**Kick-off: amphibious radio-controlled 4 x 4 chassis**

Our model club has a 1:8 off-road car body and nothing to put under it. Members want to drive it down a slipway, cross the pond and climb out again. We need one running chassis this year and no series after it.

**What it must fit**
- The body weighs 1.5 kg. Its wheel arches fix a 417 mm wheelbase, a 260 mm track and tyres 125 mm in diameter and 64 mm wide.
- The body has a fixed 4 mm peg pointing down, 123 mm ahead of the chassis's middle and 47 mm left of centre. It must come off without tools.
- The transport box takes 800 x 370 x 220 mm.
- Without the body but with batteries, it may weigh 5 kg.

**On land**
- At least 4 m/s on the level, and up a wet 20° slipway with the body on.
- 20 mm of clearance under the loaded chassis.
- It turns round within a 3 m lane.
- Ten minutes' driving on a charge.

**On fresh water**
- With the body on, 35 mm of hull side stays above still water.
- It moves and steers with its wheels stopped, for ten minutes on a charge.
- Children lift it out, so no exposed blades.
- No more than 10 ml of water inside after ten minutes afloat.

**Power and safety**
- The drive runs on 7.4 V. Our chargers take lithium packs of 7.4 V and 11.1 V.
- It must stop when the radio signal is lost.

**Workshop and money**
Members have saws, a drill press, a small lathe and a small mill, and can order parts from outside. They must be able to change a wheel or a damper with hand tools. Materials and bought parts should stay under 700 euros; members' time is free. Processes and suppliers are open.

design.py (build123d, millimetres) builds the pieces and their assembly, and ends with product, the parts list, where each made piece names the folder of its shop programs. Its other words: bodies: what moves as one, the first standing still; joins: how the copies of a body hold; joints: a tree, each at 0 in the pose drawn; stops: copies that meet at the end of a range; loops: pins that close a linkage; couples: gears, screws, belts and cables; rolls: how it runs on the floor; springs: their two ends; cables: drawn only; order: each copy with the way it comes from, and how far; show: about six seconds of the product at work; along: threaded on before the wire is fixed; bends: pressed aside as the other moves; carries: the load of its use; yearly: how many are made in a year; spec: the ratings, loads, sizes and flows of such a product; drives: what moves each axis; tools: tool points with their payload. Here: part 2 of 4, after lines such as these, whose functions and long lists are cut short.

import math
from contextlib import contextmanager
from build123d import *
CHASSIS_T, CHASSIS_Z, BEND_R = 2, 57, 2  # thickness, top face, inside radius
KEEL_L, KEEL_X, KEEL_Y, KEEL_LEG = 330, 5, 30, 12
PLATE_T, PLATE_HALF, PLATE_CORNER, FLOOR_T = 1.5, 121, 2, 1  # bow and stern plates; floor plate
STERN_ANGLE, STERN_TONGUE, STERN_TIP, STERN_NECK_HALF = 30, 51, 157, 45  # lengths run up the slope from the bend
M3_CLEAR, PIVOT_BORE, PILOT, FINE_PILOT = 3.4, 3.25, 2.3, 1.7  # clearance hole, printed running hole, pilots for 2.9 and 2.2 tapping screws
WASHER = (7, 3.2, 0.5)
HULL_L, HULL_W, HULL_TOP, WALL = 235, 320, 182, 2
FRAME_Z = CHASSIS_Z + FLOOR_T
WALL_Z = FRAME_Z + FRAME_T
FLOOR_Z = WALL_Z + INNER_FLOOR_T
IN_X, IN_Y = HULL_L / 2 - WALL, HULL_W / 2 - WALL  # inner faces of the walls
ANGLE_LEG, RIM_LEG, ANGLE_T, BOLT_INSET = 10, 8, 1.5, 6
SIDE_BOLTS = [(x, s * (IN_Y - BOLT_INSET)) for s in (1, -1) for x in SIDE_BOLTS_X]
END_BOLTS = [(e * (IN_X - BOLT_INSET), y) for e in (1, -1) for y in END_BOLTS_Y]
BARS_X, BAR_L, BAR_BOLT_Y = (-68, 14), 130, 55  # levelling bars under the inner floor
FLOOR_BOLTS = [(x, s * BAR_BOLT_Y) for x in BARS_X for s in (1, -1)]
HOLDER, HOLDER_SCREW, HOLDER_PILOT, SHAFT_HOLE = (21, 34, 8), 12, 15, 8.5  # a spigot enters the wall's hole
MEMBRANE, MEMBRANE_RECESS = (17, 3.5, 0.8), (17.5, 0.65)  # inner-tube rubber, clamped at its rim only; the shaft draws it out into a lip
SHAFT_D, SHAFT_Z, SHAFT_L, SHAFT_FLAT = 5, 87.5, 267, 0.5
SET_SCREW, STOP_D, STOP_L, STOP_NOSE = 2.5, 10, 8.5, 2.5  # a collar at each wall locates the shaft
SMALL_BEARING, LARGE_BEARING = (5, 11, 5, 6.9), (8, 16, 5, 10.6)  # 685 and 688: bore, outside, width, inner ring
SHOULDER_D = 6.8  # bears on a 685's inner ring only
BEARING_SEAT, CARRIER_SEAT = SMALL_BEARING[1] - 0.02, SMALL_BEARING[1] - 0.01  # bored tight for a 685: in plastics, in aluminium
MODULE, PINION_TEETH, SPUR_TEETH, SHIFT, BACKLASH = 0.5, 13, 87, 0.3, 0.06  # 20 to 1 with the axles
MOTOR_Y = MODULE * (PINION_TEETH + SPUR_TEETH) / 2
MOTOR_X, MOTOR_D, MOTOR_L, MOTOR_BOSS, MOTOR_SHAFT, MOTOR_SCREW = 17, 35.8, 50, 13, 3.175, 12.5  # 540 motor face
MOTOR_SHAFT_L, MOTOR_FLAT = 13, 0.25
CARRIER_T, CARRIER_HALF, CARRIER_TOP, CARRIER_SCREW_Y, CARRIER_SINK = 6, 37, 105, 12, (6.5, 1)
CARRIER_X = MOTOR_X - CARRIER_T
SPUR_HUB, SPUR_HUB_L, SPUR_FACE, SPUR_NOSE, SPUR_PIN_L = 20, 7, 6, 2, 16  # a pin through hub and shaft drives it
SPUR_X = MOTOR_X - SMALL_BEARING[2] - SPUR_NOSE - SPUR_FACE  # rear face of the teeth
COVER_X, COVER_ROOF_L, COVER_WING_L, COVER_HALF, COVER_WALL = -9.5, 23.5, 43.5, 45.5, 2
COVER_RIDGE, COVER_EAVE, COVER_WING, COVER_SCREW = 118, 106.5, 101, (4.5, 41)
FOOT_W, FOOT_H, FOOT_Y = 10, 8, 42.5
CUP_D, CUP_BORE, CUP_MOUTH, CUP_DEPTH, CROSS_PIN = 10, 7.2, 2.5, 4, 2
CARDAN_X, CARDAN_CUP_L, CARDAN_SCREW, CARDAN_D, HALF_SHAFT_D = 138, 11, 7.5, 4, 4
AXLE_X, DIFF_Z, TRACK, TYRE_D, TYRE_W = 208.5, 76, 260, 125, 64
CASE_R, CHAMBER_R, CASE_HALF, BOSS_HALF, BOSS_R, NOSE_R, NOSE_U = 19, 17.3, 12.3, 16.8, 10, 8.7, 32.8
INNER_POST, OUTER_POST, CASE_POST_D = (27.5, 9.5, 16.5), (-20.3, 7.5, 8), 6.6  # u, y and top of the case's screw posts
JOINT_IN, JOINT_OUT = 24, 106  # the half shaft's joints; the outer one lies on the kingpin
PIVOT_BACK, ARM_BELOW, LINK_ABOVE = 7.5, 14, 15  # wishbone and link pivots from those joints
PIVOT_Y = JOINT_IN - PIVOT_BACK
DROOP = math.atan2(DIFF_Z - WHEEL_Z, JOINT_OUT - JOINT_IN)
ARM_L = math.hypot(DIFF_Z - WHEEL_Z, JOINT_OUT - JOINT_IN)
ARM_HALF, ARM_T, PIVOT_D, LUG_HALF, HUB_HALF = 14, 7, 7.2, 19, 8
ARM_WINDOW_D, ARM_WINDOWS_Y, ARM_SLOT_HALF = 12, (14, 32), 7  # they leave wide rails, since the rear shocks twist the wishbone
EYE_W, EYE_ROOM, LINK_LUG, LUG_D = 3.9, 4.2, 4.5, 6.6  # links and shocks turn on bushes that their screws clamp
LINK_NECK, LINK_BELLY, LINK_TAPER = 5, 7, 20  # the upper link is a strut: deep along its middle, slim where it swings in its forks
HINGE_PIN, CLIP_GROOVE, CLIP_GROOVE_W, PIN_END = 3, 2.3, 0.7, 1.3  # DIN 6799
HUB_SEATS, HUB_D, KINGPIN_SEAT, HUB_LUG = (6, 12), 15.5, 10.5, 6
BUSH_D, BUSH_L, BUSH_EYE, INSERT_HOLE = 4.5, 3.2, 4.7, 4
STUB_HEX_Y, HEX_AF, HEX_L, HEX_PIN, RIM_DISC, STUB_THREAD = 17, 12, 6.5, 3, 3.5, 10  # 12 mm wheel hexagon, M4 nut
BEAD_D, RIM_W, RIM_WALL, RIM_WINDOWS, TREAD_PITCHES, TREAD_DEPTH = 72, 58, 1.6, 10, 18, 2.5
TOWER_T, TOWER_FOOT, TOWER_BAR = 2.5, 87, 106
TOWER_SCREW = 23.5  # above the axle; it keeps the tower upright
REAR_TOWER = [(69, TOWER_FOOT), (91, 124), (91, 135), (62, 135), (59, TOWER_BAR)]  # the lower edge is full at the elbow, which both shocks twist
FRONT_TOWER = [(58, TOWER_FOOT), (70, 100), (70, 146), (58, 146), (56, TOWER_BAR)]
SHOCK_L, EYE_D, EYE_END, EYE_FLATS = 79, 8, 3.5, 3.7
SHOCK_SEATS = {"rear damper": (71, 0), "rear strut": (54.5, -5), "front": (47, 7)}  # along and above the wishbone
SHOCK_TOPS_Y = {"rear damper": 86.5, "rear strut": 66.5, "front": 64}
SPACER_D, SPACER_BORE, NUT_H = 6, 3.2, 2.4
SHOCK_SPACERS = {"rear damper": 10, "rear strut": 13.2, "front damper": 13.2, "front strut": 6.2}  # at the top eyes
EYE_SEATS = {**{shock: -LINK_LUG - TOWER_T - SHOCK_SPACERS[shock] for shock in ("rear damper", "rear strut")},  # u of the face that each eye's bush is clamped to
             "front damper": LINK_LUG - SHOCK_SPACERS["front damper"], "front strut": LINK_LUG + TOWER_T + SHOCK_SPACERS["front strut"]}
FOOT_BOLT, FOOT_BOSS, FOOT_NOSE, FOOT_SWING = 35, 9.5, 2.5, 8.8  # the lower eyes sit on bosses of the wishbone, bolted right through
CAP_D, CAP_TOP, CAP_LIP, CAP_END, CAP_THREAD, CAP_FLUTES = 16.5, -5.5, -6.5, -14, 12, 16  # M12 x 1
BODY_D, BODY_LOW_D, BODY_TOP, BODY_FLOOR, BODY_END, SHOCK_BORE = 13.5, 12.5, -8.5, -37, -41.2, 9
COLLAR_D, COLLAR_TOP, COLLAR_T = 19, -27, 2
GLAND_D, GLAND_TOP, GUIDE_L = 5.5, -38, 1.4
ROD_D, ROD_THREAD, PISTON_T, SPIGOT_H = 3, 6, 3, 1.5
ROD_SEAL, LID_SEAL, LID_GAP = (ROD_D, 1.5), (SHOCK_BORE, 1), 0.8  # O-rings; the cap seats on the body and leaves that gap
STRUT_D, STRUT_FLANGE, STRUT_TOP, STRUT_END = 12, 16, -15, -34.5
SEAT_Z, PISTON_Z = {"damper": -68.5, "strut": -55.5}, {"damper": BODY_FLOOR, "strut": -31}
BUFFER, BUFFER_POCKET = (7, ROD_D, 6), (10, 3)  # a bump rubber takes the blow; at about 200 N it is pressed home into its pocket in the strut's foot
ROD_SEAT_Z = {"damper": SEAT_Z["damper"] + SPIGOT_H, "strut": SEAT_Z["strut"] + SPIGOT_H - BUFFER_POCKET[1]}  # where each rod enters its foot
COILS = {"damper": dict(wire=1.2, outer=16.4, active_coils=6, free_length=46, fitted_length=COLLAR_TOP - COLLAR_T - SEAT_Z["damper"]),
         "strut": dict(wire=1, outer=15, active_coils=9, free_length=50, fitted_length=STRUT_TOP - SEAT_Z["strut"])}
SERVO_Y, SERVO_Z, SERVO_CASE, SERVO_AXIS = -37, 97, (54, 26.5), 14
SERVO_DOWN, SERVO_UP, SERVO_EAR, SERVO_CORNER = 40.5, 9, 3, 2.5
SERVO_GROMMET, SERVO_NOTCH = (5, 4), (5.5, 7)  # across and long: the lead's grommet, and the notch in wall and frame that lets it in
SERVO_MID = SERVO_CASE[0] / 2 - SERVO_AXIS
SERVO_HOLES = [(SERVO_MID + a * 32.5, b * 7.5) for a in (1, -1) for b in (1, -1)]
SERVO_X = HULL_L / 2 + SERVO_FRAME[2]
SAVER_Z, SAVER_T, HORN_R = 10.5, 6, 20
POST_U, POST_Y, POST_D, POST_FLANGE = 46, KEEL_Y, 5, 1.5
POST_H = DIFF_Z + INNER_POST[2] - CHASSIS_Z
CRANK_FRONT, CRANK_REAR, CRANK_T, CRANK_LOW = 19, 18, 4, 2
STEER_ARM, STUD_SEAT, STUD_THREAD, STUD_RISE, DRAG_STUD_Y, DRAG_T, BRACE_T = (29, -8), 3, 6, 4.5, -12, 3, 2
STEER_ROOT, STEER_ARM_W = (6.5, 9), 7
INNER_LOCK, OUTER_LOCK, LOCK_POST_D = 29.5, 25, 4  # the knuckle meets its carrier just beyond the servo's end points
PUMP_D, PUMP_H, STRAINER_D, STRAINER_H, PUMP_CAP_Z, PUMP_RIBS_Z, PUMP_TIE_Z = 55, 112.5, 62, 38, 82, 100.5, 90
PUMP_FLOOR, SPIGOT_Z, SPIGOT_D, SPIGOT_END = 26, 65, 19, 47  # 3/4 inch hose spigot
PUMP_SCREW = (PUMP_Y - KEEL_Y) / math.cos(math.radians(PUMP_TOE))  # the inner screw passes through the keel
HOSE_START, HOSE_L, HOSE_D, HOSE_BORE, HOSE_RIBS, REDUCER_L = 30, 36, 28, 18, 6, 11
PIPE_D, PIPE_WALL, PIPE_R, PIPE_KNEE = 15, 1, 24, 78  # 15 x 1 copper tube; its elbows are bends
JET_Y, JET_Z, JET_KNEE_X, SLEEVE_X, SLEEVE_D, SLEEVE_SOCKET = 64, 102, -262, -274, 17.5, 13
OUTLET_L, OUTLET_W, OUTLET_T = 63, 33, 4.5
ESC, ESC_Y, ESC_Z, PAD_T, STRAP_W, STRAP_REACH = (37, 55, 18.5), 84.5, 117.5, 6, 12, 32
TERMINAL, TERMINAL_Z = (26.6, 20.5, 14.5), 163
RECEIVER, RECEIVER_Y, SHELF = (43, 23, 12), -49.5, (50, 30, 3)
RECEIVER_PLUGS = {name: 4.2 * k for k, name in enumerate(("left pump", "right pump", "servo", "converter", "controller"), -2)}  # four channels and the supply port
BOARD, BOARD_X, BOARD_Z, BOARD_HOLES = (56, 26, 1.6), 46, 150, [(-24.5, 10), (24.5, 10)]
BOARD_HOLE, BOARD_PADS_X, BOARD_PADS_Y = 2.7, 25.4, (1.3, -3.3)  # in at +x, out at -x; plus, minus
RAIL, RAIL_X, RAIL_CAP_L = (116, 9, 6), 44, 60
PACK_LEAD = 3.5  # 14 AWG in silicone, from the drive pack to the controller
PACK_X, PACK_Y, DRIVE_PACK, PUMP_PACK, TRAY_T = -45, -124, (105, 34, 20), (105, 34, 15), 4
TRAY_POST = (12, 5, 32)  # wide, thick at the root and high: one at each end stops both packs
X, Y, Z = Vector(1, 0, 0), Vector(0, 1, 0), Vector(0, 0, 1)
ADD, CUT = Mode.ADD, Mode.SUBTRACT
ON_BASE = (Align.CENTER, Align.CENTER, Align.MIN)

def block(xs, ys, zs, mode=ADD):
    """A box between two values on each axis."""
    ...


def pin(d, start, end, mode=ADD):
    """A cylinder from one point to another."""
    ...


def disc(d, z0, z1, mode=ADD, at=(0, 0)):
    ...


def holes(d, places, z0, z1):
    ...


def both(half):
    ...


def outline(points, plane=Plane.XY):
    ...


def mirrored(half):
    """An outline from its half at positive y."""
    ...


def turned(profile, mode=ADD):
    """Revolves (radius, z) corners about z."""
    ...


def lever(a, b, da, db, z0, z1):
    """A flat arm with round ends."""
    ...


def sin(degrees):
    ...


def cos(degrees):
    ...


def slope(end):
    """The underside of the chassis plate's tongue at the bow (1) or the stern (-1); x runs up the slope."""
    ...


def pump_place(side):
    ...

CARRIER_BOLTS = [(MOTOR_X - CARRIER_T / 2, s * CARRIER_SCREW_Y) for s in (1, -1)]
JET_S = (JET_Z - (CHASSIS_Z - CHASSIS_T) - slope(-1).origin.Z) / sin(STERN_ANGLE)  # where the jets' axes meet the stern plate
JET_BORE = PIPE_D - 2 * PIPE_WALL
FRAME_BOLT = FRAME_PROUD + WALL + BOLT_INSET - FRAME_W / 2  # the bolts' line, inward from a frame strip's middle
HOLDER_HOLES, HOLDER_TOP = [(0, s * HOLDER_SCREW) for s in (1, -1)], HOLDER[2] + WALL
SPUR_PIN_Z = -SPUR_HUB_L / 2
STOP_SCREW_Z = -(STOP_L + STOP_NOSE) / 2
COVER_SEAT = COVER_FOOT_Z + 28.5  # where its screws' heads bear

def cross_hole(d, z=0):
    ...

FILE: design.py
# ================================================================ suspension
def foot_nut(shock):
    """Where the nut of a rear shock's foot bolt bears in the wishbone."""
    return Plane((EYE_SEATS[shock] - EYE_ROOM + FOOT_BOLT - 5, *SHOCK_SEATS[shock]), x_dir=Y, z_dir=X)


def make_wishbone():
    """From its inner pivot along +y, with +x toward the hull; it serves a front and a rear corner."""
    cross = lambda d, y, z, xs, mode=ADD: pin(d, (xs[0], y, z), (xs[1], y, z), mode)
    with BuildPart() as arm:
        block(both(ARM_HALF), (0, ARM_L), both(ARM_T / 2))
        for y in (0, ARM_L):
            cross(PIVOT_D, y, 0, both(ARM_HALF))
        holes(ARM_WINDOW_D, [(0, y) for y in ARM_WINDOWS_Y], -ARM_T, ARM_T)
        block(both(ARM_SLOT_HALF), (60, 65.5), both(ARM_T), CUT)
        for shock in ("rear damper", "rear strut"):
            (y, z), seat = SHOCK_SEATS[shock], EYE_SEATS[shock]
            cross(FOOT_BOSS, y, z, (seat + FOOT_NOSE, ARM_HALF))
            cross(LUG_D, y, z, (seat, 0))
            cross(SPACER_BORE, y, z, (seat, ARM_HALF), CUT)
            with BuildSketch(foot_nut(shock)):
                RegularPolygon(2.9, 6, major_radius=False)
            extrude(amount=ARM_HALF, mode=CUT)
        block(both(HUB_HALF + 0.2), (ARM_L - 7, ARM_L + PIVOT_D), both(PIVOT_D), CUT)
        (y, z), seats = SHOCK_SEATS["front"], (EYE_SEATS["front damper"], EYE_SEATS["front strut"])
        cross(LUG_D, y, z, seats)
        block(seats, (y - 3, y + 3), (0, z))
        cross(SPACER_BORE, y, z, seats, CUT)
        block(both(HALF_SHAFT_D / 2 + 0.6), (y - LUG_D, y + LUG_D), (z + 1, z + LUG_D), CUT)  # the half shaft dips in at full bump
        for seat, k in zip(seats, (-1, 1)):
            cross(FOOT_SWING, y, z, (seat, k * ARM_HALF), CUT)
        for y in (0, ARM_L):
            cross(PIVOT_BORE if y == 0 else PIVOT_BORE - 0.15, y, 0, both(ARM_HALF), CUT)
    return arm.part


def make_mirrored_wishbone():
    with BuildPart() as arm:
        mirror(make_wishbone(), Plane.YZ)
    return arm.part


def make_upper_link():
    edge = [(0, LINK_NECK / 2), (LINK_TAPER, LINK_BELLY / 2), (ARM_L - LINK_TAPER, LINK_BELLY / 2), (ARM_L, LINK_NECK / 2)]
    with BuildPart() as link:
        extrude(outline(mirrored(edge)), EYE_W / 2, both=True)
        for x in (0, ARM_L):
            disc(PIVOT_D, *both(EYE_W / 2), at=(x, 0))
        holes(BUSH_EYE, [(0, 0), (ARM_L, 0)], *both(EYE_W))
    return link.part


def hub_back():
    """What the front carrier and the rear upright share: a frame round the half shaft, with the two pivots."""
    cross = lambda d, z, xs, mode=ADD: pin(d, (xs[0], -PIVOT_BACK, z), (xs[1], -PIVOT_BACK, z), mode)
    block(both(HUB_HALF), (-PIVOT_BACK - 2.5, 2.3 - PIVOT_BACK), (-ARM_BELOW, LINK_ABOVE - 2))
    cross(PIVOT_D, -ARM_BELOW, both(HUB_HALF))
    cross(PIVOT_D, LINK_ABOVE, both(HUB_HALF))
    block(both(CUP_D / 2 + 0.3), (-2 * PIVOT_BACK, 0), both(7), CUT)
    cross(PIVOT_D + 0.8, LINK_ABOVE, both(EYE_ROOM / 2), CUT)
    block(both(EYE_ROOM / 2), (-2 * PIVOT_BACK, -PIVOT_BACK), (LINK_ABOVE - 4, LINK_ABOVE + 4), CUT)
    cross(PIVOT_BORE, -ARM_BELOW, both(HUB_HALF), CUT)
    cross(PILOT, LINK_ABOVE, (-HUB_HALF, 0), CUT)
    cross(3.1, LINK_ABOVE, (0, HUB_HALF), CUT)


def hub_bore():
    out = lambda d, y0, y1: pin(d, (0, y0, 0), (0, y1, 0), CUT)
    out(9, 0, STUB_HEX_Y)
    out(SMALL_BEARING[1] + 0.4, -2 * PIVOT_BACK, HUB_SEATS[0])
    for y in HUB_SEATS:
        out(BEARING_SEAT, y, y + SMALL_BEARING[2])


def make_rear_upright():
    with BuildPart() as upright:
        pin(HUB_D, (0, 1 - PIVOT_BACK, 0), (0, STUB_HEX_Y, 0))
        extrude(outline([(1 - PIVOT_BACK, 2 - ARM_BELOW), (HUB_SEATS[1], -7), (HUB_SEATS[1], 7), (1 - PIVOT_BACK, LINK_ABOVE - 4)], Plane.YZ), 1.5, both=True)
        hub_back()
        hub_bore()
    return upright.part


def steering_arm(lock):
    """Root and end of the knuckle's arm, swung inward by so many degrees."""
    return [Vector(end).rotate(Axis.Z, -lock) for end in (STEER_ROOT, STEER_ARM)]


def make_hub_carrier():
    """The knuckle's arm meets one of its posts at the inner lock, and the knuckle's horn meets the other at the outer lock."""
    root, end = steering_arm(INNER_LOCK)
    flank = (end - root).normalized()
    beside = root + flank.cross(Z) * (STEER_ARM_W + LOCK_POST_D) / 2
    post = beside.X - flank.X * (beside.Y + PIVOT_BACK) / flank.Y
    with BuildPart() as carrier:
        lever((-post, -PIVOT_BACK), (post, -PIVOT_BACK), LOCK_POST_D, LOCK_POST_D, *both(STUD_SEAT + 0.5))
        for k in (1, -1):
            ear = sorted(k * z for z in (KINGPIN_SEAT + 0.15, KINGPIN_SEAT + BUSH_L - 0.15))
            extrude(outline([(-HUB_LUG, -PIVOT_BACK), (HUB_LUG, -PIVOT_BACK), (4.2, 0), (-4.2, 0)], Plane.XY.offset(ear[0])), ear[1] - ear[0])
            disc(8.4, *ear)
        hub_back()
        disc(BUSH_EYE, -LINK_ABOVE, LINK_ABOVE, CUT)
    return carrier.part


def make_knuckle():
    root, end = steering_arm(INNER_LOCK - OUTER_LOCK)
    horn = [(-spot.X, spot.Y) for spot in (root, root + (end - root) * 0.45)]
    with BuildPart() as knuckle:
        pin(HUB_D, (0, HUB_SEATS[0] - 0.2, 0), (0, STUB_HEX_Y, 0))
        lever((0, 0), (0, HUB_SEATS[0]), 8, 8, -KINGPIN_SEAT, KINGPIN_SEAT)
        for ends in ((STEER_ROOT, STEER_ARM), horn):
            lever(*ends, STEER_ARM_W, STEER_ARM_W, *both(STUD_SEAT))
        hub_bore()
        disc(INSERT_HOLE, -KINGPIN_SEAT, KINGPIN_SEAT, CUT)
        holes(2.4, [STEER_ARM], *both(STUD_THREAD))
    return knuckle.part


HINGE_PINS = {"Inner hinge pin": LUG_HALF + 0.1, "Outer hinge pin": ARM_HALF + 0.1}  # from the middle to each groove


def hinge_pin_profile(name):
    half = HINGE_PINS[name]
    r, groove, end = HINGE_PIN / 2, half + CLIP_GROOVE_W, half + CLIP_GROOVE_W + PIN_END
    top = [(r, half), (CLIP_GROOVE / 2, half), (CLIP_GROOVE / 2, groove), (r, groove), (r, end - 0.3), (r - 0.3, end), (0, end)]
    return [*[(x, -z) for x, z in reversed(top)], *top]


def make_hinge_pin(name):
    with BuildPart() as hinge:
        turned(hinge_pin_profile(name))
    return hinge.part


def make_sleeve(outside, bore, length):
    with BuildPart() as sleeve:
        disc(outside, 0, length)
        disc(bore, 0, length, CUT)
    return sleeve.part


TUBES = {  # outside, bore, length
    **{f"Spacer {length}": (SPACER_D, SPACER_BORE, length) for length in SHOCK_SPACERS.values()},
    "Pivot bush": (BUSH_D, 3.1, BUSH_L),
    "Eye bush": (BUSH_D, 3.1, EYE_ROOM),
    "Bearing shim": (SHOULDER_D, SHAFT_D + 0.1, HUB_SEATS[1] - HUB_SEATS[0] - SMALL_BEARING[2]),  # carries the wheel nut's pull between the inner rings
    "Rod guide": (GLAND_D + 0.06, ROD_D + 0.15, GUIDE_L),  # pressing it in closes its bore by 0.06
    "Reducer": (SPIGOT_D, PIPE_D + 0.1, REDUCER_L),
}


def make_tube(name):
    return make_sleeve(*TUBES[name])


def make_wheel_hexagon():
    with BuildPart() as hexagon:
        with BuildSketch(Plane.XY.offset(0.5)):
            RegularPolygon(HEX_AF / 2, 6, major_radius=False)
        extrude(amount=HEX_L - 0.5)
        disc(SHOULDER_D, 0, 0.5)
        disc(SHAFT_D + 0.02, 0, HEX_L, CUT)
        pin(CROSS_PIN + 0.1, (0, -HEX_AF, HEX_PIN), (0, HEX_AF, HEX_PIN), CUT)
    return hexagon.part


HEX_FACE = JOINT_OUT + STUB_HEX_Y + HEX_L - TRACK / 2  # from the tyre's middle plane


def make_rim():
    r, inside, edge, face = BEAD_D / 2, BEAD_D / 2 - RIM_WALL, RIM_W / 2, HEX_FACE + RIM_DISC
    with BuildPart() as rim:
        turned([(2.1, HEX_FACE - 5.5), (9.5, HEX_FACE - 5.5), (9.5, HEX_FACE + 1), (inside, 18), (inside, -edge), (r, -edge), (r, edge - 1.5),
                (r + 2, edge - 1.5), (r + 2, edge), (inside, edge), (inside, 21), (8, face), (2.1, face)])
        with BuildSketch(Plane.XY.offset(HEX_FACE)):
            RegularPolygon(HEX_AF / 2 + 0.1, 6, major_radius=False, rotation=30)
        extrude(amount=-HEX_L, mode=CUT)
        with BuildSketch():
            with PolarLocations(26, RIM_WINDOWS):
                RectangleRounded(12, 10, 3)
        extrude(amount=edge, mode=CUT)
    return rim.part


def make_tyre():
    def section(grow):
        """The casing's outside, grown by so much."""
        crown, wall, bead = TYRE_D / 2 - TREAD_DEPTH + grow, TYRE_W / 2 + min(grow, 0.4), RIM_W / 2 - 1.5 + min(grow, 0)
        with BuildSketch(Plane.XZ) as face:
            with BuildLine():
                ThreePointArc((crown - 2.5, 5.5 - wall), (crown, 0), (crown - 2.5, wall - 5.5))
                for s in (1, -1):
                    ThreePointArc((crown - 2.5, s * (wall - 5.5)), (crown - 5, s * (wall - 1.7)), (crown - 9.5, s * wall))
                    ThreePointArc((crown - 9.5, s * wall), (42, s * (wall - 1.2)), (BEAD_D / 2, s * bead))
                Line((BEAD_D / 2, -bead), (BEAD_D / 2, bead))
            make_face()
        return revolve(face.sketch, Axis.Z, mode=Mode.PRIVATE)

    zigzag = [(-4.5, 6), (-1.5, 2.6), (1, 4.6), (4.2, 3), (4.2, 6.5), (2, 7.6), (2.5, 11), (-1, 11.5), (-1, 7.6)]
    tread_block = [(-6.5, 24.5), (-6.5, 17), (-1, 12.8), (2, 15), (4.5, 13.5), (6.5, 17), (4, 19), (5, 24.5)]
    shoulder = [(-6, 25.8), (4.5, 25.8), (4.5, 30.8), (-6, 30.8)]
    pitch, skin = 360 / TREAD_PITCHES, section(TREAD_DEPTH) - section(-1)
    zigzag, tread_block, shoulder = (extrude(outline(lug, Plane.YZ.offset(45)), 20, dir=X) & skin for lug in (zigzag, tread_block, shoulder))
    row = [zigzag, Rot(0, 0, pitch / 2) * zigzag, tread_block, shoulder]
    casing = section(0) - section(-2)
    with BuildPart() as tyre:
        add(casing)
        turned([(TYRE_D / 2 - TREAD_DEPTH - 1, -1.5), (TYRE_D / 2, -1.5), (TYRE_D / 2, 1.5), (TYRE_D / 2 - TREAD_DEPTH - 1, 1.5)])
        with PolarLocations(0, TREAD_PITCHES):
            add([*row, *(Rot(0, 0, pitch / 2) * Rot(180, 0, 0) * lug for lug in row)])
    return tyre.part


def shock_ends(kind, lift=0):
    """(y, z) of a shock's top eye, and of its foot with the wishbone lifted by so many degrees."""
    def foot(angle):
        along, above = SHOCK_SEATS[kind]
        return PIVOT_Y + along * math.cos(angle) - above * math.sin(angle), DIFF_Z - ARM_BELOW + along * math.sin(angle) + above * math.cos(angle)

    y, z = foot(-DROOP)
    return (SHOCK_TOPS_Y[kind], z + math.sqrt(SHOCK_L**2 - (SHOCK_TOPS_Y[kind] - y) ** 2)), foot(math.radians(lift) - DROOP)


def tower_holes(front):
    tops = [shock_ends(kind)[0] for kind in (["front"] if front else ["rear damper", "rear strut"])]
    return [(s * y, z) for y, z in [(PIVOT_Y, DIFF_Z + LINK_ABOVE), *tops] for s in (1, -1)]


def make_tower(front):
    """Lies flat: x is across the vehicle, and y its height."""
    arch = DIFF_Z + CASE_R - 0.3
    half = [(CASE_HALF + 0.3, arch), (CASE_HALF + 0.3, TOWER_FOOT), *(FRONT_TOWER if front else REAR_TOWER)]
    with BuildPart() as tower:
        with BuildSketch() as face:
            add(outline([*half, *[(-x, y) for x, y in reversed(half)]]))
            fillet([v for v in face.vertices() if abs(v.X) > PIVOT_Y], 2)
        extrude(amount=TOWER_T, dir=Z)
        holes(3, tower_holes(front), 0, TOWER_T)
        disc(SPACER_BORE, 0, TOWER_T, CUT, (0, DIFF_Z + TOWER_SCREW))
    return tower.part


# ================================================================ shocks: the origin is the top eye, whose pivot lies along x
EYE_CHAMFER, LID_D, LID_Z = 2.2, 10.8, BODY_TOP + LID_GAP
DAMPER_EYE = [(0, EYE_END), (EYE_D / 2 - EYE_CHAMFER, EYE_END), (EYE_D / 2, EYE_END - EYE_CHAMFER), (EYE_D / 2, CAP_LIP), (LID_D / 2, CAP_LIP), (LID_D / 2, LID_Z),
              (SHOCK_BORE / 2 - 0.1, LID_Z), (SHOCK_BORE / 2 - 0.1, LID_Z - 0.5), (0, LID_Z - 0.5)]


def flat_eye(z, out):
    """Flats and a hole on a turned end that points up (1) or down (-1)."""
    for s in (1, -1):
        block((s * EYE_W / 2, s * EYE_D), both(EYE_D), (z - out * EYE_FLATS, z + out * EYE_END), CUT)
    cross_hole(BUSH_EYE, z)


def make_damper_eye():
    with BuildPart() as eye:
        turned(DAMPER_EYE)
        flat_eye(0, 1)
    return eye.part


DAMPER_CAP = [(0, CAP_TOP), (CAP_D / 2 - 1.5, CAP_TOP), (CAP_D / 2, CAP_TOP - 1.5), (CAP_D / 2, CAP_END), (0, CAP_END)]
CAP_HOLE, FLUTE_D, FLUTE_R, FLUTE_L = 8.3, 2, 8.7, 5


def make_damper_cap():
    with BuildPart() as cap:
        turned(DAMPER_CAP)
        disc(CAP_THREAD, CAP_END, BODY_TOP + 0.2, CUT)
        disc(CAP_THREAD - 1, CAP_END, CAP_LIP, CUT)
        disc(CAP_HOLE, CAP_END, CAP_TOP, CUT)
        with Locations((0, 0, CAP_END)), PolarLocations(FLUTE_R, CAP_FLUTES):
            Cylinder(FLUTE_D / 2, FLUTE_L, align=ON_BASE, mode=CUT)
    return cap.part


RELIEF_D, RELIEF_W, RELIEF_END = 10.7, 1.6, CAP_END
DAMPER_BODY = [(0, BODY_TOP), (CAP_THREAD / 2 - 0.6, BODY_TOP), (CAP_THREAD / 2, BODY_TOP - 0.6), (CAP_THREAD / 2, RELIEF_END), (BODY_D / 2, RELIEF_END),
               (BODY_D / 2, COLLAR_TOP), (BODY_LOW_D / 2, COLLAR_TOP), (BODY_LOW_D / 2, BODY_END + 0.5), (BODY_LOW_D / 2 - 0.5, BODY_END), (0, BODY_END)]


def make_damper_body():
    with BuildPart() as body:
        turned(DAMPER_BODY)
        turned([(RELIEF_D / 2, RELIEF_END), (BODY_D, RELIEF_END), (BODY_D, RELIEF_END + RELIEF_W), (RELIEF_D / 2, RELIEF_END + RELIEF_W)], CUT)
        disc(SHOCK_BORE, BODY_FLOOR, BODY_TOP, CUT)
        disc(ROD_D + 0.1, BODY_END, BODY_FLOOR, CUT)
        disc(GLAND_D, BODY_END, GLAND_TOP, CUT)
    return body.part


COLLAR = [(0, COLLAR_TOP), (COLLAR_D / 2 - 0.4, COLLAR_TOP), (COLLAR_D / 2, COLLAR_TOP - 0.4), (COLLAR_D / 2, COLLAR_TOP - COLLAR_T),
          (6.9, COLLAR_TOP - COLLAR_T), (6.9, COLLAR_TOP - 2 * COLLAR_T), (0, COLLAR_TOP - 2 * COLLAR_T)]


def make_spring_collar():
    with BuildPart() as collar:
        turned(COLLAR)
        disc(BODY_LOW_D - 0.02, BODY_END, 0, CUT)
    return collar.part


def rod_ends(kind):
    return PISTON_Z[kind] + PISTON_T, ROD_SEAT_Z[kind] - ROD_THREAD


def rod_profile(kind):
    (top, end), r = rod_ends(kind), ROD_D / 2
    return [(0, top), (r - 0.35, top), (r, top - 0.35), (r, end + 0.35), (r - 0.35, end), (0, end)]


def make_shock_rod(kind):
    with BuildPart() as rod:
        turned(rod_profile(kind))
    return rod.part


PISTON_D, PISTON_HOLES = SHOCK_BORE - 0.1, [(3, 0), (-3, 0)]


def make_piston():
    with BuildPart() as piston:
        disc(PISTON_D, 0, PISTON_T)
        disc(ROD_D, 0, PISTON_T, CUT)
        holes(1, PISTON_HOLES, 0, PISTON_T)
    return piston.part


FOOT_END, FOOT_TAP = -SHOCK_L - EYE_END, ROD_THREAD + 0.75


def foot_profile(kind):
    seat, r = SEAT_Z[kind], COILS[kind]["outer"] / 2
    spigot = r - COILS[kind]["wire"] - 0.2
    return [(0, seat + SPIGOT_H), (spigot, seat + SPIGOT_H), (spigot, seat), (r, seat), (r, seat - 1.5), (EYE_D / 2, seat - 3),
            (EYE_D / 2, FOOT_END + EYE_CHAMFER), (EYE_D / 2 - EYE_CHAMFER, FOOT_END), (0, FOOT_END)]


def make_shock_foot(kind):
    top = ROD_SEAT_Z[kind]
    with BuildPart() as foot:
        turned(foot_profile(kind))
        disc(BUFFER_POCKET[0], top, 0, CUT)
        flat_eye(-SHOCK_L, -1)
        disc(ROD_D, top - FOOT_TAP, top, CUT)
        disc(2.5, top - FOOT_TAP - 1, top, CUT)
    return foot.part


STRUT_SOCKET = -8


def make_strut_cap():
    with BuildPart() as cap:
        turned([(0, -3.4), (3.5, -3.4), (7.2, -6.5), (7.2, STRUT_TOP + 3), (STRUT_FLANGE / 2, STRUT_TOP + 2), (STRUT_FLANGE / 2, STRUT_TOP), (0, STRUT_TOP)])
        pin(2 * EYE_END, (-EYE_W / 2, 0, 0), (EYE_W / 2, 0, 0))
        block(both(EYE_W / 2), both(3), (CAP_LIP, 0))
        cross_hole(BUSH_EYE)
        disc(STRUT_D + 0.15, STRUT_TOP, STRUT_SOCKET, CUT)
    return cap.part


def make_strut_body():
    with BuildPart() as body:
        disc(STRUT_D, STRUT_END, STRUT_SOCKET)
        disc(SHOCK_BORE + 0.15, PISTON_Z["strut"], STRUT_SOCKET, CUT)
        disc(PIVOT_BORE, STRUT_END, STRUT_SOCKET, CUT)
    return body.part


def make_spring(kind):
    coil = COILS[kind]
    return make_sleeve(coil["outer"], coil["outer"] - 2 * coil["wire"], coil["fitted_length"])


# ================================================================ steering
CRANK_HIGH = DIFF_Z + STUD_SEAT - CHASSIS_Z  # the front arm's top face, above the chassis plate
STEERING_POST = [(0, 0), (4, 0), (4, POST_FLANGE), (POST_D / 2, POST_FLANGE), (POST_D / 2, POST_H - 0.3), (POST_D / 2 - 0.3, POST_H), (0, POST_H)]
POST_TAP = 7.5


def make_steering_post():
    with BuildPart() as post:
        turned(STEERING_POST)
        for z, way in ((0, 1), (POST_H, -1)):
            disc(3, z, z + way * POST_TAP, CUT)
            disc(2.5, z, z + way * (POST_TAP + 1.5), CUT)
    return post.part


def make_bellcrank():
    with BuildPart() as crank:
        disc(9.5, POST_FLANGE + 0.1, POST_H - 0.2)
        lever((0, 0), (CRANK_REAR, 0), 8.5, 8, CRANK_LOW, CRANK_LOW + CRANK_T)
        lever((0, 0), (-CRANK_FRONT, 0), 8.5, 7, CRANK_HIGH - STUD_THREAD, CRANK_HIGH)
        disc(POST_D + 0.2, 0, POST_H, CUT)
        holes(INSERT_HOLE, [(CRANK_REAR, 0)], 0, POST_H)
        holes(2.4, [(-CRANK_FRONT, 0)], 0, POST_H)
    return crank.part


def make_drag_link():
    with BuildPart() as link:
        lever((0, -POST_Y), (0, POST_Y), 8.5, 8.5, 0, DRAG_T)
        holes(BUSH_EYE, [(0, -POST_Y), (0, POST_Y)], 0, DRAG_T)
        disc(PIVOT_D, DRAG_T - STUD_THREAD, 0, at=(0, DRAG_STUD_Y))
        holes(2.4, [(0, DRAG_STUD_Y)], DRAG_T - STUD_THREAD, DRAG_T)
    return link.part


def make_steering_brace():
    u, y, _ = INNER_POST
    with BuildPart() as brace:
        block((u - 7, u + 8), both(y + 4), (0, BRACE_T))
        for s in (1, -1):
            root, tip = Vector(u + 2.5, s * (y - 1)), Vector(POST_U, s * POST_Y)
            lever((root.X, root.Y), (tip.X, tip.Y), 12, 9, 0, BRACE_T)
            pin(M3_CLEAR, tip, tip + Z * BRACE_T, CUT)
            with BuildSketch():
                with Locations(Location(root + (tip - root) * 0.52, (0, 0, math.degrees(math.atan2(tip.Y - root.Y, tip.X - root.X))))):
                    SlotOverall(13, 4)
            extrude(amount=BRACE_T, mode=CUT)
        holes(3.2, [(u, y), (u, -y)], 0, BRACE_T)
    return brace.part


SERVO_LEAD = Vector(-SERVO_AXIS - SERVO_GROMMET[1], 0, 8.5 - SERVO_DOWN)  # where the lead leaves its grommet


def make_servo_case():
    """The output turns about z; the ears seat on z = 0."""
    with BuildPart() as case:
        with BuildSketch(Plane.XY.offset(-SERVO_DOWN)):
            with Locations((SERVO_MID, 0)):
                RectangleRounded(*SERVO_CASE, SERVO_CORNER)
        extrude(amount=SERVO_DOWN + SERVO_UP)
        with BuildSketch(Plane.XY.offset(5 - SERVO_DOWN)):  # the seam of its floor
            with Locations((SERVO_MID, 0)):
                Rectangle(*SERVO_CASE)
                RectangleRounded(SERVO_CASE[0] - 0.6, SERVO_CASE[1] - 0.6, 2.2, mode=CUT)
        extrude(amount=0.4, mode=CUT)
        with BuildSketch():
            with Locations((SERVO_MID, 0)):
                RectangleRounded(SERVO_CASE[0] + 19, SERVO_CASE[1], SERVO_CORNER)
        extrude(amount=SERVO_EAR)
        pin(SERVO_GROMMET[0], SERVO_LEAD, SERVO_LEAD + X * (SERVO_GROMMET[1] + 1))
        disc(18, SERVO_UP, SERVO_UP + 1)
        disc(6.1, SERVO_UP - 4, SERVO_UP + 1, CUT)
        holes(M3_CLEAR, SERVO_HOLES, 0, SERVO_EAR)
        holes(4, [(SERVO_MID + a * 23.5, b * 9.8) for a in (1, -1) for b in (1, -1)], -SERVO_DOWN, 1.5 - SERVO_DOWN)
    return case.part


def make_servo_output():
    with BuildPart() as output:
        disc(6, SERVO_UP - 3.9, SAVER_Z + 4)
        disc(3, SAVER_Z - 3, SAVER_Z + 4, CUT)
    return output.part


def make_servo_saver():
    with BuildPart() as saver:
        disc(16, SAVER_Z, SAVER_Z + SAVER_T)
        lever((0, 0), (0, HORN_R), 12, 7, SAVER_Z, SAVER_Z + SAVER_T)
        disc(6, SAVER_Z, SAVER_Z + 4, CUT)
        disc(3.2, SAVER_Z, SAVER_Z + SAVER_T, CUT)
        holes(2.4, [(0, HORN_R)], SAVER_Z, SAVER_Z + SAVER_T)
    return saver.part


def make_ball_stud():
    with BuildPart() as stud:
        Sphere(2.5)
        disc(2.6, -STUD_RISE, 0)
        with BuildSketch(Plane.XY.offset(-STUD_RISE)):
            RegularPolygon(2.5, 6, major_radius=False)
        extrude(amount=1.5)
        disc(3, -STUD_RISE - STUD_THREAD, -STUD_RISE)
    return stud.part


def make_ball_socket():
    with BuildPart() as socket:
        disc(8.4, -1.5, 1.5)
        block((3, 6), both(2.2), both(1.5))
        pin(5.4, (5.5, 0, 0), (14, 0, 0))
        Sphere(2.54, mode=CUT)
        pin(3, (6.5, 0, 0), (14, 0, 0), CUT)
    return socket.part


# ================================================================ pumps and jets: a pump stands on z = 0 with its outlet on +x
def make_pump_strainer():
    r = STRAINER_D / 2
    with BuildPart() as strainer:
        disc(STRAINER_D, 0, STRAINER_H)
        disc(STRAINER_D - 4, 2, STRAINER_H, CUT)
        with Locations((0, 0, 3)), PolarLocations(r, 18):
            Box(8, 4, 18, align=ON_BASE, mode=CUT)
        for s in (1, -1):
            disc(8, 0, 8, at=(0, s * PUMP_SCREW))
            catch = [(r - 2.2, STRAINER_H - 3), (r - 0.2, STRAINER_H - 3), (r - 0.2, 50), (r + 1.5, 50), (r - 0.6, 59), (r - 2.2, 59)]
            extrude(outline([(s * y, z) for y, z in catch], Plane.YZ), 4.5, both=True)
        holes(3, [(0, s * PUMP_SCREW) for s in (1, -1)], 0, 7.5)
    return strainer.part


def make_pump_body():
    """The water enters below, rises round the motor's pod and leaves by the spigot."""
    r = PUMP_D / 2
    with BuildPart() as body:
        disc(PUMP_D, PUMP_FLOOR, PUMP_CAP_Z)
        disc(STRAINER_D - 4.6, STRAINER_H - 4, STRAINER_H + 1.5)
        pin(SPIGOT_D, (0, 0, SPIGOT_Z), (SPIGOT_END, 0, SPIGOT_Z))
        for s in (1, -1):
            block(both(7), (s * (r - 2), s * (r + 6)), (45, 49.8))
            block(both(4.7), (s * (r + 1.1), s * (r + 3.5)), (45, 49.8), CUT)
        turned([(0, PUMP_FLOOR), (7, PUMP_FLOOR), (7, PUMP_FLOOR + 2), (r - 2, PUMP_FLOOR + 2), (r - 2, PUMP_CAP_Z - 4), (18, PUMP_CAP_Z - 4),
                (18, PUMP_FLOOR + 11), (1.65, PUMP_FLOOR + 11), (1.65, PUMP_FLOOR + 21), (0, PUMP_FLOOR + 21)], CUT)
        pin(PIPE_D, (r - 6, 0, SPIGOT_Z), (SPIGOT_END, 0, SPIGOT_Z), CUT)
    return body.part


def make_pump_cap():
    r = PUMP_D / 2 + 1.2
    with BuildPart() as cap:
        disc(PUMP_D + 0.6, PUMP_CAP_Z, PUMP_RIBS_Z)
        disc(2 * r, PUMP_RIBS_Z, PUMP_H)
        fillet(cap.edges().sort_by(Axis.Z)[-1], 1.2)
        with Locations((0, 0, PUMP_RIBS_Z)), PolarLocations(r, 48):
            Box(1.4, 1.4, PUMP_H - PUMP_RIBS_Z, align=ON_BASE, mode=CUT)
        pin(8, (2 - r, 0, PUMP_RIBS_Z + 4), (-r - 3, 0, PUMP_RIBS_Z + 4))
    return cap.part

def make_pump_impeller():
    with BuildPart() as impeller:
        disc(3.2, PUMP_FLOOR + 3, PUMP_FLOOR + 20.9)
        disc(30, PUMP_FLOOR + 9.4, PUMP_FLOOR + 10.9)
        with Locations((0, 0, PUMP_FLOOR + 2.2)), PolarLocations(9.5, 5):
            Box(10, 1.5, 7.5, align=ON_BASE)
    return impeller.part


def make_cable_tie(bundle, width):
    r, thickness = bundle / 2, width / 3
    with BuildPart() as tie:
        disc(bundle + 2 * thickness, *both(width / 2))
        block((r, r + width + 1), both(0.85 * width), both(0.85 * width))
        disc(bundle, *both(width), CUT)
    return tie.part


def make_hose():
    pitch, root = HOSE_L / HOSE_RIBS, HOSE_D / 2 - 2.2
    with BuildPart() as hose:
        with BuildSketch(Plane.XZ):
            with BuildLine():
                for k in range(HOSE_RIBS):
                    ThreePointArc((root, k * pitch), (HOSE_D / 2, (k + 0.5) * pitch), (root, (k + 1) * pitch))
                Polyline((root, HOSE_L), (HOSE_BORE / 2, HOSE_L), (HOSE_BORE / 2, 0), (root, 0))
            make_face()
        revolve(axis=Axis.Z)
    return hose.part


def pipe_halves(side):
    """Start, corner and end of each half of a jet pipe's centre line, from the pump's spigot to the outlet's socket."""
    start, knee = ((pump_place(side) * Pos(reach, 0, SPIGOT_Z)).position for reach in (SPIGOT_END, PIPE_KNEE))
    heel, end = (Vector(x, side * JET_Y, JET_Z) for x in (JET_KNEE_X, SLEEVE_X - SLEEVE_SOCKET))
    run = (heel - knee).normalized()
    upper, lower = (PIPE_R * math.tan(math.radians(run.get_angle(leg)) / 2) for leg in (knee - start, end - heel))
    seam = (knee + run * upper + heel - run * lower) / 2
    return {"Jet pipe": (start, knee, seam), "Jet pipe tail": (seam, heel, end)}


def pipe_plane(name, side):
    start, corner, end = pipe_halves(side)[name]
    return Plane(start, x_dir=corner - start, z_dir=(corner - start).cross(end - corner))


def pipe_corners(name):
    """A half as it leaves the bender: it starts along x, and turns toward y."""
    return [pipe_plane(name, 1).to_local_coords(corner) for corner in pipe_halves(1)[name]]


def make_jet_pipe(name):
    with BuildPart() as pipe:
        with BuildLine():
            FilletPolyline(*pipe_corners(name), radius=PIPE_R)
        with BuildSketch(Plane.YZ):
            Circle(PIPE_D / 2)
            Circle(JET_BORE / 2, mode=CUT)
        sweep()
    return pipe.part


def make_jet_outlet():
    """Lies on the stern plate, with x up the slope; its origin is where the jet meets the plate."""
    way, start = Vector(-cos(STERN_ANGLE), 0, sin(STERN_ANGLE)), STERN_TONGUE + 0.2 - JET_S
    length = SLEEVE_X - slope(-1).origin.X + JET_S * cos(STERN_ANGLE)
    with BuildPart() as outlet:
        block((start, start + OUTLET_L), both(OUTLET_W / 2), (0, OUTLET_T))
        block((start + 4, start + OUTLET_L - 4), both(OUTLET_W / 2 - 4), (OUTLET_T - 1.5, OUTLET_T), CUT)
        pin(SLEEVE_D, way * -SLEEVE_D, way * length)
        split(bisect_by=Plane.XY)
        pin(JET_BORE, way * -SLEEVE_D, way * length, CUT)
        pin(PIPE_D + 0.2, way * (length - SLEEVE_SOCKET), way * length, CUT)
    return outlet.part


# ================================================================ electrics: wall units seat on z = 0, with y up
def make_motor_can():
    with BuildPart() as can:
        disc(MOTOR_D, 7 - MOTOR_L, 0)
        fillet(can.edges().sort_by(Axis.Z)[-1], 0.9)
        disc(MOTOR_D - 1, -MOTOR_L, 0.5 * -MOTOR_L)
        disc(MOTOR_BOSS, -MOTOR_L - 3, 4.5)
        disc(MOTOR_SHAFT + 0.04, -5.5, 4.5, CUT)
        for s in (1, -1):
            block((s * 11.6, s * 12), both(1.8), (-MOTOR_L - 6, -MOTOR_L))  # terminals
            disc(3, -3.6, 0, CUT, (0, s * MOTOR_SCREW))
            block(both(6), (s * 15, s * MOTOR_D), (-41.5, -39), CUT)  # cooling slot
            pin(2.5, (0, s * 16, -13), (0, s * MOTOR_D, -13), CUT)
    return can.part


def make_motor_shaft():
    with BuildPart() as shaft:
        disc(MOTOR_SHAFT, -5.4, MOTOR_SHAFT_L)
        block(both(2), (MOTOR_SHAFT / 2 - MOTOR_FLAT, 2), (5, MOTOR_SHAFT_L), CUT)
    return shaft.part


def make_controller_case():
    with BuildPart() as case:
        Box(*ESC, align=ON_BASE)
        fillet(case.edges().filter_by(Axis.Z), 1.5)
        block((-14, -7), both(22), (ESC[2] - 0.4, ESC[2]), CUT)
        for d, ports in ((3, (-1.2, -0.8, -0.2, 0.2, 2)), (PACK_LEAD, (-2, 1))):  # where its leads leave
            holes(d, [(14, 9 * k) for k in ports], ESC[2] - 3, ESC[2])
    return case.part


def make_controller_sink():
    with BuildPart() as sink:
        block((-ESC[0] / 2 - 3, -ESC[0] / 2), both(31), (0, ESC[2]))
        with Locations((-ESC[0] / 2 - 9, 0, 0)), GridLocations(0, 10, 1, 7):
            Box(16, 2, ESC[2], align=ON_BASE)
    return sink.part


def make_controller_strap():
    with BuildPart() as strap:
        with BuildSketch():
            RectangleRounded(2 * STRAP_REACH + STRAP_W, STRAP_W, 1)
        extrude(amount=PLATE_T)
        holes(M3_CLEAR, [(s * STRAP_REACH, 0) for s in (1, -1)], 0, PLATE_T)
    return strap.part


TERMINAL_WAYS = [5 * k for k in range(-2, 3)]
TERMINAL_BAR = both(12), (-2, 0), (3, 7)  # joins the five ways


def make_terminal_housing():
    w, h, t = TERMINAL
    with BuildPart() as housing:
        Box(w, h, t, align=ON_BASE)
        fillet(housing.edges().filter_by(Axis.X).group_by(Axis.Z)[-1].sort_by(Axis.Y)[-1], 6)
        block(both(w / 2 - 1.2), (-h / 2, 1), (t - 3, t), CUT)
        for x in TERMINAL_WAYS:
            pin(3.6, (x, -h / 2, 5), (x, -2, 5), CUT)
        block(*TERMINAL_BAR, CUT)
    return housing.part


def make_terminal_bar():
    with BuildPart() as bar:
        block(*TERMINAL_BAR)
    return bar.part


def make_terminal_levers():
    w, h, t = TERMINAL
    with BuildPart() as levers:
        block(both(w / 2 - 1.2), (-1, 1), (t - 3, t - 1.5))
        for x in TERMINAL_WAYS:
            block((x - 1.7, x + 1.7), (-h / 2, 1), (t - 3, t + 0.6))
    return levers.part


def make_receiver():
    w, d, h = RECEIVER
    with BuildPart() as receiver:
        extrude(outline([(-w / 2, 0), (w / 2, 0), (w / 2, h + 4), (w / 2 - 12, h + 4), (w / 2 - 16, h), (-w / 2, h)], Plane.XZ), d / 2, both=True)
        fillet(receiver.edges().filter_by(Axis.Z), 2)
        for y in RECEIVER_PLUGS.values():
            block((w / 2 - 10, w / 2 - 2), (y - 1.4, y + 1.4), (h + 4, h + 12))
    return receiver.part


def make_converter_board():
    with BuildPart() as board:
        Box(*BOARD, align=ON_BASE)
        holes(BOARD_HOLE, BOARD_HOLES, 0, BOARD[2])
    return board.part


def make_board_clip():
    """Caps the rail, and reaches down over the board's edge with a tongue."""
    top, face = RAIL[1] / 2, RAIL[2] + BOARD[2]
    with BuildPart() as clip:
        for length, reach in ((RAIL_CAP_L, 1.5), (7, -4)):
            extrude(outline([(top, 0), (top + 3, 0), (top + 3, face + 1.6), (reach, face + 1.6), (reach, face), (top, face)], Plane.YZ), length / 2, both=True)
    return clip.part


def make_battery_tray():
    (length, width, _), (post_w, post_t, post_h) = DRIVE_PACK, TRAY_POST
    end = length / 2 + 0.3
    with BuildPart() as tray:
        Box(2 * (end + post_t), width, TRAY_T + 5, align=ON_BASE)
        block(both(end), both(width), (TRAY_T, TRAY_T + 5), CUT)
        block(both(11), both(width), (0, TRAY_T - 2), CUT)  # the strap's tunnel
        for s in (1, -1):
            block((s * 16, s * 47), both(width / 2 - 5), (0, TRAY_T), CUT)
            post = [(end, TRAY_T), (end + post_t, TRAY_T), (end + post_t, TRAY_T + 5), (end + 2.5, TRAY_T + post_h), (end, TRAY_T + post_h)]
            extrude(outline([(s * x, z) for x, z in post], Plane.XZ), post_w / 2, both=True)
    return tray.part


def make_battery_strap():
    half, top = DRIVE_PACK[1] / 2, TRAY_T + DRIVE_PACK[2] + PUMP_PACK[2]
    with BuildPart() as strap:
        block(both(10), both(half + 1.5), (TRAY_T - 3.5, top + 1.5))
        block(both(10), both(half), (TRAY_T - 2, top), CUT)
    return strap.part


def make_case(size, radius=1.5):
    """A plain bought box: a battery, a switch, a fuse holder or a plug."""
    with BuildPart() as case:
        Box(*size, align=ON_BASE)
        fillet(case.edges().filter_by(Axis.X), radius)
    return case.part


# ================================================================ standard parts
def make_screw(kind, d, length):
    with BuildPart() as screw:
        if kind == "TAPPING":
            head, high = 1.9 * d, 0.83 * d
            turned([(0, -length), (0.1 * d, -length), (d / 2, 0.8 * d - length), (d / 2, 0), (head / 2, 0), (head / 2, 0.58 * high), (0.33 * head, high), (0, high)])
            for size in ((0.55 * head, 0.2 * d), (0.2 * d, 0.55 * head)):
                block(both(size[0] / 2), both(size[1] / 2), (0.46 * high, high), CUT)
        else:
            crown, high, key = {"ISO7380": ([(d / 2, 0), (2.85, 0), (2.85, 0.25), (2.3, 1.05), (1.3, 1.65)], 1.65, 2), "ISO4026": ([(d / 2, 0)], 0, d / 2)}[kind]
            turned([(0, -length), (0.38 * d, -length), (d / 2, 0.12 * d - length), *crown, (0, high)])
            with BuildSketch(Plane.XY.offset(high)):
                RegularPolygon(key / 2, 6, major_radius=False)
            extrude(amount=-1.1, mode=CUT)
    return screw.part


def make_nut(d, flats, height, collar=0):
    with BuildPart() as nut:
        with BuildSketch():
            RegularPolygon(flats / 2, 6, major_radius=False)
        extrude(amount=height)
        if collar:
            disc(flats - 0.4, height, height + collar)
        disc(d, 0, height + collar, CUT)
    return nut.part


def make_dowel(d, length):
    with BuildPart() as dowel:
        disc(d, 0, length)
        chamfer(dowel.edges().filter_by(GeomType.CIRCLE), d / 10)
    return dowel.part


def make_shank(outside, bore, length):
    """A threaded rod or a heat-set insert, from z = 0 downward."""
    with BuildPart() as shank:
        disc(outside, -length, 0)
        if bore:
            disc(bore, -length, 0, CUT)
    return shank.part


def make_e_clip():
    with BuildPart() as clip:
        disc(6, 0, 0.6)
        disc(CLIP_GROOVE, 0, 0.6, CUT)
        block((0, 3), both(0.97), (0, 0.6), CUT)
    return clip.part


def make_o_ring(bore, cord):
    with BuildPart() as ring:
        Torus((bore + cord) / 2, cord / 2)
    return ring.part


def make_inner_ring(bearing):
    return make_sleeve(bearing[3], bearing[0], bearing[2])


def make_outer_ring(bearing):
    _, outside, width, inner = bearing
    with BuildPart() as ring:
        disc(outside, 0, width)
        disc(inner + 0.1, 0, width, CUT)
        for z in (0, width - 0.3):  # the seals lie below the faces
            disc(outside - 1.8, z, z + 0.3, CUT)
    return ring.part


# ================================================================ layout, in the order of assembly
PLACES, BODIES, STEPS = {}, {"hull": []}, [[]]
JOINS, JOINTS, STOPS, LOOPS, COUPLES, SPRINGS, BENDS = [], [], [], [], [], [], []


def xyz(vector):
    return [round(c, 10) for c in Vector(vector)]


def facing(origin, z, x=None):
    """A place whose z axis, and x axis, point so."""
    return Location(Plane(origin, x_dir=x, z_dir=z))


def way(frame, direction=Z):
    return (frame * Pos(Vector(direction))).position - frame.position


def place(piece, where, body="hull"):
    PLACES.setdefault(piece, []).append(where)
    copy = f"{piece}-{len(PLACES[piece])}"
    BODIES.setdefault(body, []).append(copy)
    return copy


def bring(copies, side, travel=30):
    step, steps = {"put": list(copies), "from": xyz(side), "travel": travel}, STEPS[-1]
    steps.append(step if steps else {"put": list(copies)})
    return copies


def put(piece, where, body="hull", side=None, travel=30, **joined):
    """Brings one copy from a side, its own +z if none is named; glue=, press= and the like name what holds it."""
    copy, = bring([place(piece, where, body)], side or way(where), travel)
    JOINS.extend([copy, other, how] for how, other in joined.items())
    return copy


@contextmanager
def aside(name, side, travel, then=(), **more):
    """A group that is built on the bench and then brought from a side; then: the moves that take it further out."""
    STEPS.append([])
    yield
    steps = STEPS.pop()
    STEPS[-1].append({"group": name, "steps": steps})
    if then:
        STEPS[-1].append({"put": ["@" + name], "path": [xyz(move) for move in (side * travel, *then)], **more})
    else:
        bring(["@" + name], side, travel)


def fit(piece, where, body, how):
    """A ring or strap that is opened or tied round what is there."""
    copy = place(piece, where, body)
    STEPS[-1].append({"put": [copy], "in_place": how})
    return copy


def joint(name, on, frame, axis=Z, kind="hinge", **more):
    """A body, and the joint of the same name that moves it."""
    JOINTS.append({"name": name, "type": kind, "on": on, "moves": name, "at": xyz(frame.position), "axis": xyz(way(frame, axis)), **more})
    return name


def loop(first, second, frame, axis=Z, **more):
    LOOPS.append({"between": [first, second], "at": xyz(frame.position), "axis": xyz(way(frame, axis)), **more})


def couple(follows, drive, ratio, *between):
    COUPLES.append({"follows": follows, "drive": drive, "ratio": ratio, "between": list(between)})


def bearing(size, where, turning, still, side, travel=15):
    return bring([place(f"Inner ring {size}", where, turning), place(f"Outer ring {size}", where, still)], side, travel)


FLIP = Rot(180, 0, 0)
WALL_FEET = [(kind, Rot(0, 0, turn) * Pos(0, -reach)) for kind, reach, turns in (("Side", IN_Y, (0, 180)), ("End", IN_X, (90, 270))) for turn in turns]
WISHBONES = [f"{end} {side} wishbone" for end in ("front", "rear") for side in ("left", "right")]
MAIN_AXIS = facing((0, 0, SHAFT_Z), X, Y)


def on_keel(y):
    return math.isclose(abs(y), KEEL_Y)


def from_below(x, y):
    """Where a nut or a screw's head bears, under the chassis plate or a keel."""
    return Pos(x, y, CHASSIS_Z - CHASSIS_T - ANGLE_T * on_keel(y)) * FLIP


def lay_floor():
    plate = put("Floor plate", Pos(0, 0, CHASSIS_Z))
    frames = [put(f"{kind} frame", foot * Pos(0, BOLT_INSET - FRAME_BOLT, FRAME_Z), glue=plate) for kind, foot in WALL_FEET]
    bars = [put(piece, Location((x, 0, FRAME_Z), (0, 0, 90)), glue=plate) for piece, x in zip(("Levelling bar", "Carrier bar"), BARS_X)]
    floor = put("Inner floor", Pos(0, 0, WALL_Z))
    JOINS.extend([side, end, "glue"] for side in frames[:2] for end in frames[2:])
    JOINS.extend([floor, strip, "glue"] for strip in frames + bars)
    for s, turn in ((1, Pos(0, 0, FOOT_H) * FLIP), (-1, Pos())):
        put("Cover foot", Pos(COVER_X + COVER_WING_L / 2, s * FOOT_Y, FLOOR_Z) * turn, side=Z, glue=floor)
    return frames


def lay_motors():
    joint("main shaft", "hull", MAIN_AXIS, after=dict.fromkeys([*WISHBONES, "steering"], 0))
    with aside("motor unit", Z, 60):
        carrier = put("Motor carrier", MAIN_AXIS * Pos(0, 0, CARRIER_X))
        _, ring = bearing(685, MAIN_AXIS * Pos(0, 0, MOTOR_X - SMALL_BEARING[2]), "main shaft", "hull", X)
        JOINS.append([ring, carrier, "press"])
        for s, side in ((1, "left"), (-1, "right")):
            axis = MAIN_AXIS * Pos(s * MOTOR_Y, 0)
            rotor, face = joint(f"{side} motor", "hull", axis), axis * Pos(0, 0, MOTOR_X) * Rot(0, 180, 0)
            with aside(rotor, X, 30):
                _, shaft = bring([place("Motor", face), place("Motor shaft", face, rotor)], X)
                pinion = put("Motor pinion", axis * Pos(0, 0, MOTOR_X - MOTOR_SHAFT_L), rotor, -X, press=shaft)
            for k in (1, -1):
                put("Screw M3x8", axis * Pos(0, k * MOTOR_SCREW, CARRIER_X + CARRIER_SINK[1]) * FLIP)
            couple(rotor, "main shaft", -SPUR_TEETH / PINION_TEETH, pinion, "Spur gear-1")
    for x, y in CARRIER_BOLTS:
        put("Sealing washer", Pos(x, y, CHASSIS_Z) * FLIP)
        put("Screw M3x14", Pos(x, y, CHASSIS_Z - WASHER[2]) * FLIP)


def lay_chassis():
    """Bolted up for good while the floor is still open to a key from above and a spanner from below."""
    angles = [put(f"{kind} base angle", foot * Pos(0, 0, FLOOR_Z)) for kind, foot in WALL_FEET]
    JOINS.extend([angle, "Inner floor-1", "glue"] for angle in angles)
    under = CHASSIS_Z - CHASSIS_T
    put("Chassis plate", Pos(0, 0, under), side=-Z, travel=120)
    for piece, s, turn in (("Left keel", 1, FLIP), ("Right keel", -1, Rot(0, 180, 0))):
        put(piece, Pos(KEEL_X, s * (KEEL_Y + BOLT_INSET), under) * turn)
    for length, bolts, z in ((14, SIDE_BOLTS, FLOOR_Z + ANGLE_T), (16, END_BOLTS, FLOOR_Z + ANGLE_T), (14, FLOOR_BOLTS, FLOOR_Z)):
        for x, y in bolts:  # on sealing washers and bedded in sealant, since they pierce the floor
            put("Sealing washer", Pos(x, y, z))
            put(f"Screw M3x{20 if on_keel(y) else length}", Pos(x, y, z + WASHER[2]), travel=60, glue="Floor plate-1")
            put("Locknut M3", Pos(x, y, CHASSIS_Z) * FLIP if bolts is SIDE_BOLTS else from_below(x, y))
    return angles


def lay_walls(frames, angles):
    middle = (WALL_Z + HULL_TOP) / 2
    walls = [put("Side wall", foot * facing((0, -WALL, middle), Y, X), side=Z, travel=130, glue=frame) for (_, foot), frame in zip(WALL_FEET[:2], frames)]
    walls.append(put("Front wall", facing((IN_X, 0, 0), X, Y), side=Z, travel=130, glue=frames[2]))
    walls.append(put("Rear wall", facing((-IN_X - WALL, 0, 0), X, Y), side=Z, travel=130, glue=frames[3]))
    JOINS.extend([side, end, "glue"] for side in walls[:2] for end in walls[2:])
    JOINS.extend([angle, wall, "glue"] for angle, wall in zip(angles, walls))
    for (kind, foot), wall in zip(WALL_FEET, walls):
        reach = IN_X if kind == "Side" else IN_Y
        put("Corner angle", foot * facing((-reach, 0, (FLOOR_Z + ANGLE_LEG + HULL_TOP - RIM_LEG) / 2), Y, Z), side=Z, travel=130, glue=wall)
    return walls


def lay_rims(walls):
    for piece, (_, foot), wall in zip(("Side rim", "Side rim", "Front rim", "End rim"), WALL_FEET, walls):
        put(piece, foot * facing((0, 0, HULL_TOP), -Z, -X), side=Z, glue=wall)


def lay_main_shaft():
    """The bearing holders slide onto the shaft, which lines them up while their cement sets."""
    exits = [facing((e * HULL_L / 2, 0, SHAFT_Z), e * X, e * Y) for e in (1, -1)]
    put("Spur gear", MAIN_AXIS * Pos(0, 0, SPUR_X), "main shaft", -X)
    for out in exits:
        put("Shaft collar", out * Pos(0, 0, -WALL), "main shaft", -way(out), 15)
    shaft = put("Main shaft", MAIN_AXIS, "main shaft", travel=SHAFT_L)
    put("Spur pin", MAIN_AXIS * facing((0, -SPUR_PIN_L / 2, SPUR_X + SPUR_PIN_Z), Y), "main shaft", press=shaft)
    for out, wall in zip(exits, ("Front wall-1", "Rear wall-1")):
        with aside(f"{wall[:-7].lower()} bearing holder", way(out), 30):
            holder = put("Bearing holder", out * Pos(0, 0, HOLDER[2]) * FLIP, glue=wall)
            _, ring = bearing(685, out * Pos(0, 0, -WALL), "main shaft", "hull", -way(out))
            JOINS.append([ring, holder, "press"])
        put("Set screw M2.5x3", out * facing((0, STOP_D / 2, STOP_SCREW_Z - WALL), Y), "main shaft", travel=110)
        BENDS.append([put("Membrane", out * Pos(0, 0, HOLDER[2] - MEMBRANE_RECESS[1])), shaft])
        put("Seal plate", out * Pos(0, 0, HOLDER[2]))
        for x, y in HOLDER_HOLES:
            put("Screw M3x8", out * Pos(x, y, HOLDER[2] + PLATE_T))
    put("Gear cover", facing((COVER_X, 0, 0), X, Y), side=Z, travel=120)
    for s in (1, -1):
        put("Screw M3x35", Pos(COVER_X + COVER_SCREW[0], s * COVER_SCREW[1], COVER_SEAT), travel=120)


SERVO_AT = facing((SERVO_X, SERVO_Y, SERVO_Z), X, -Y)
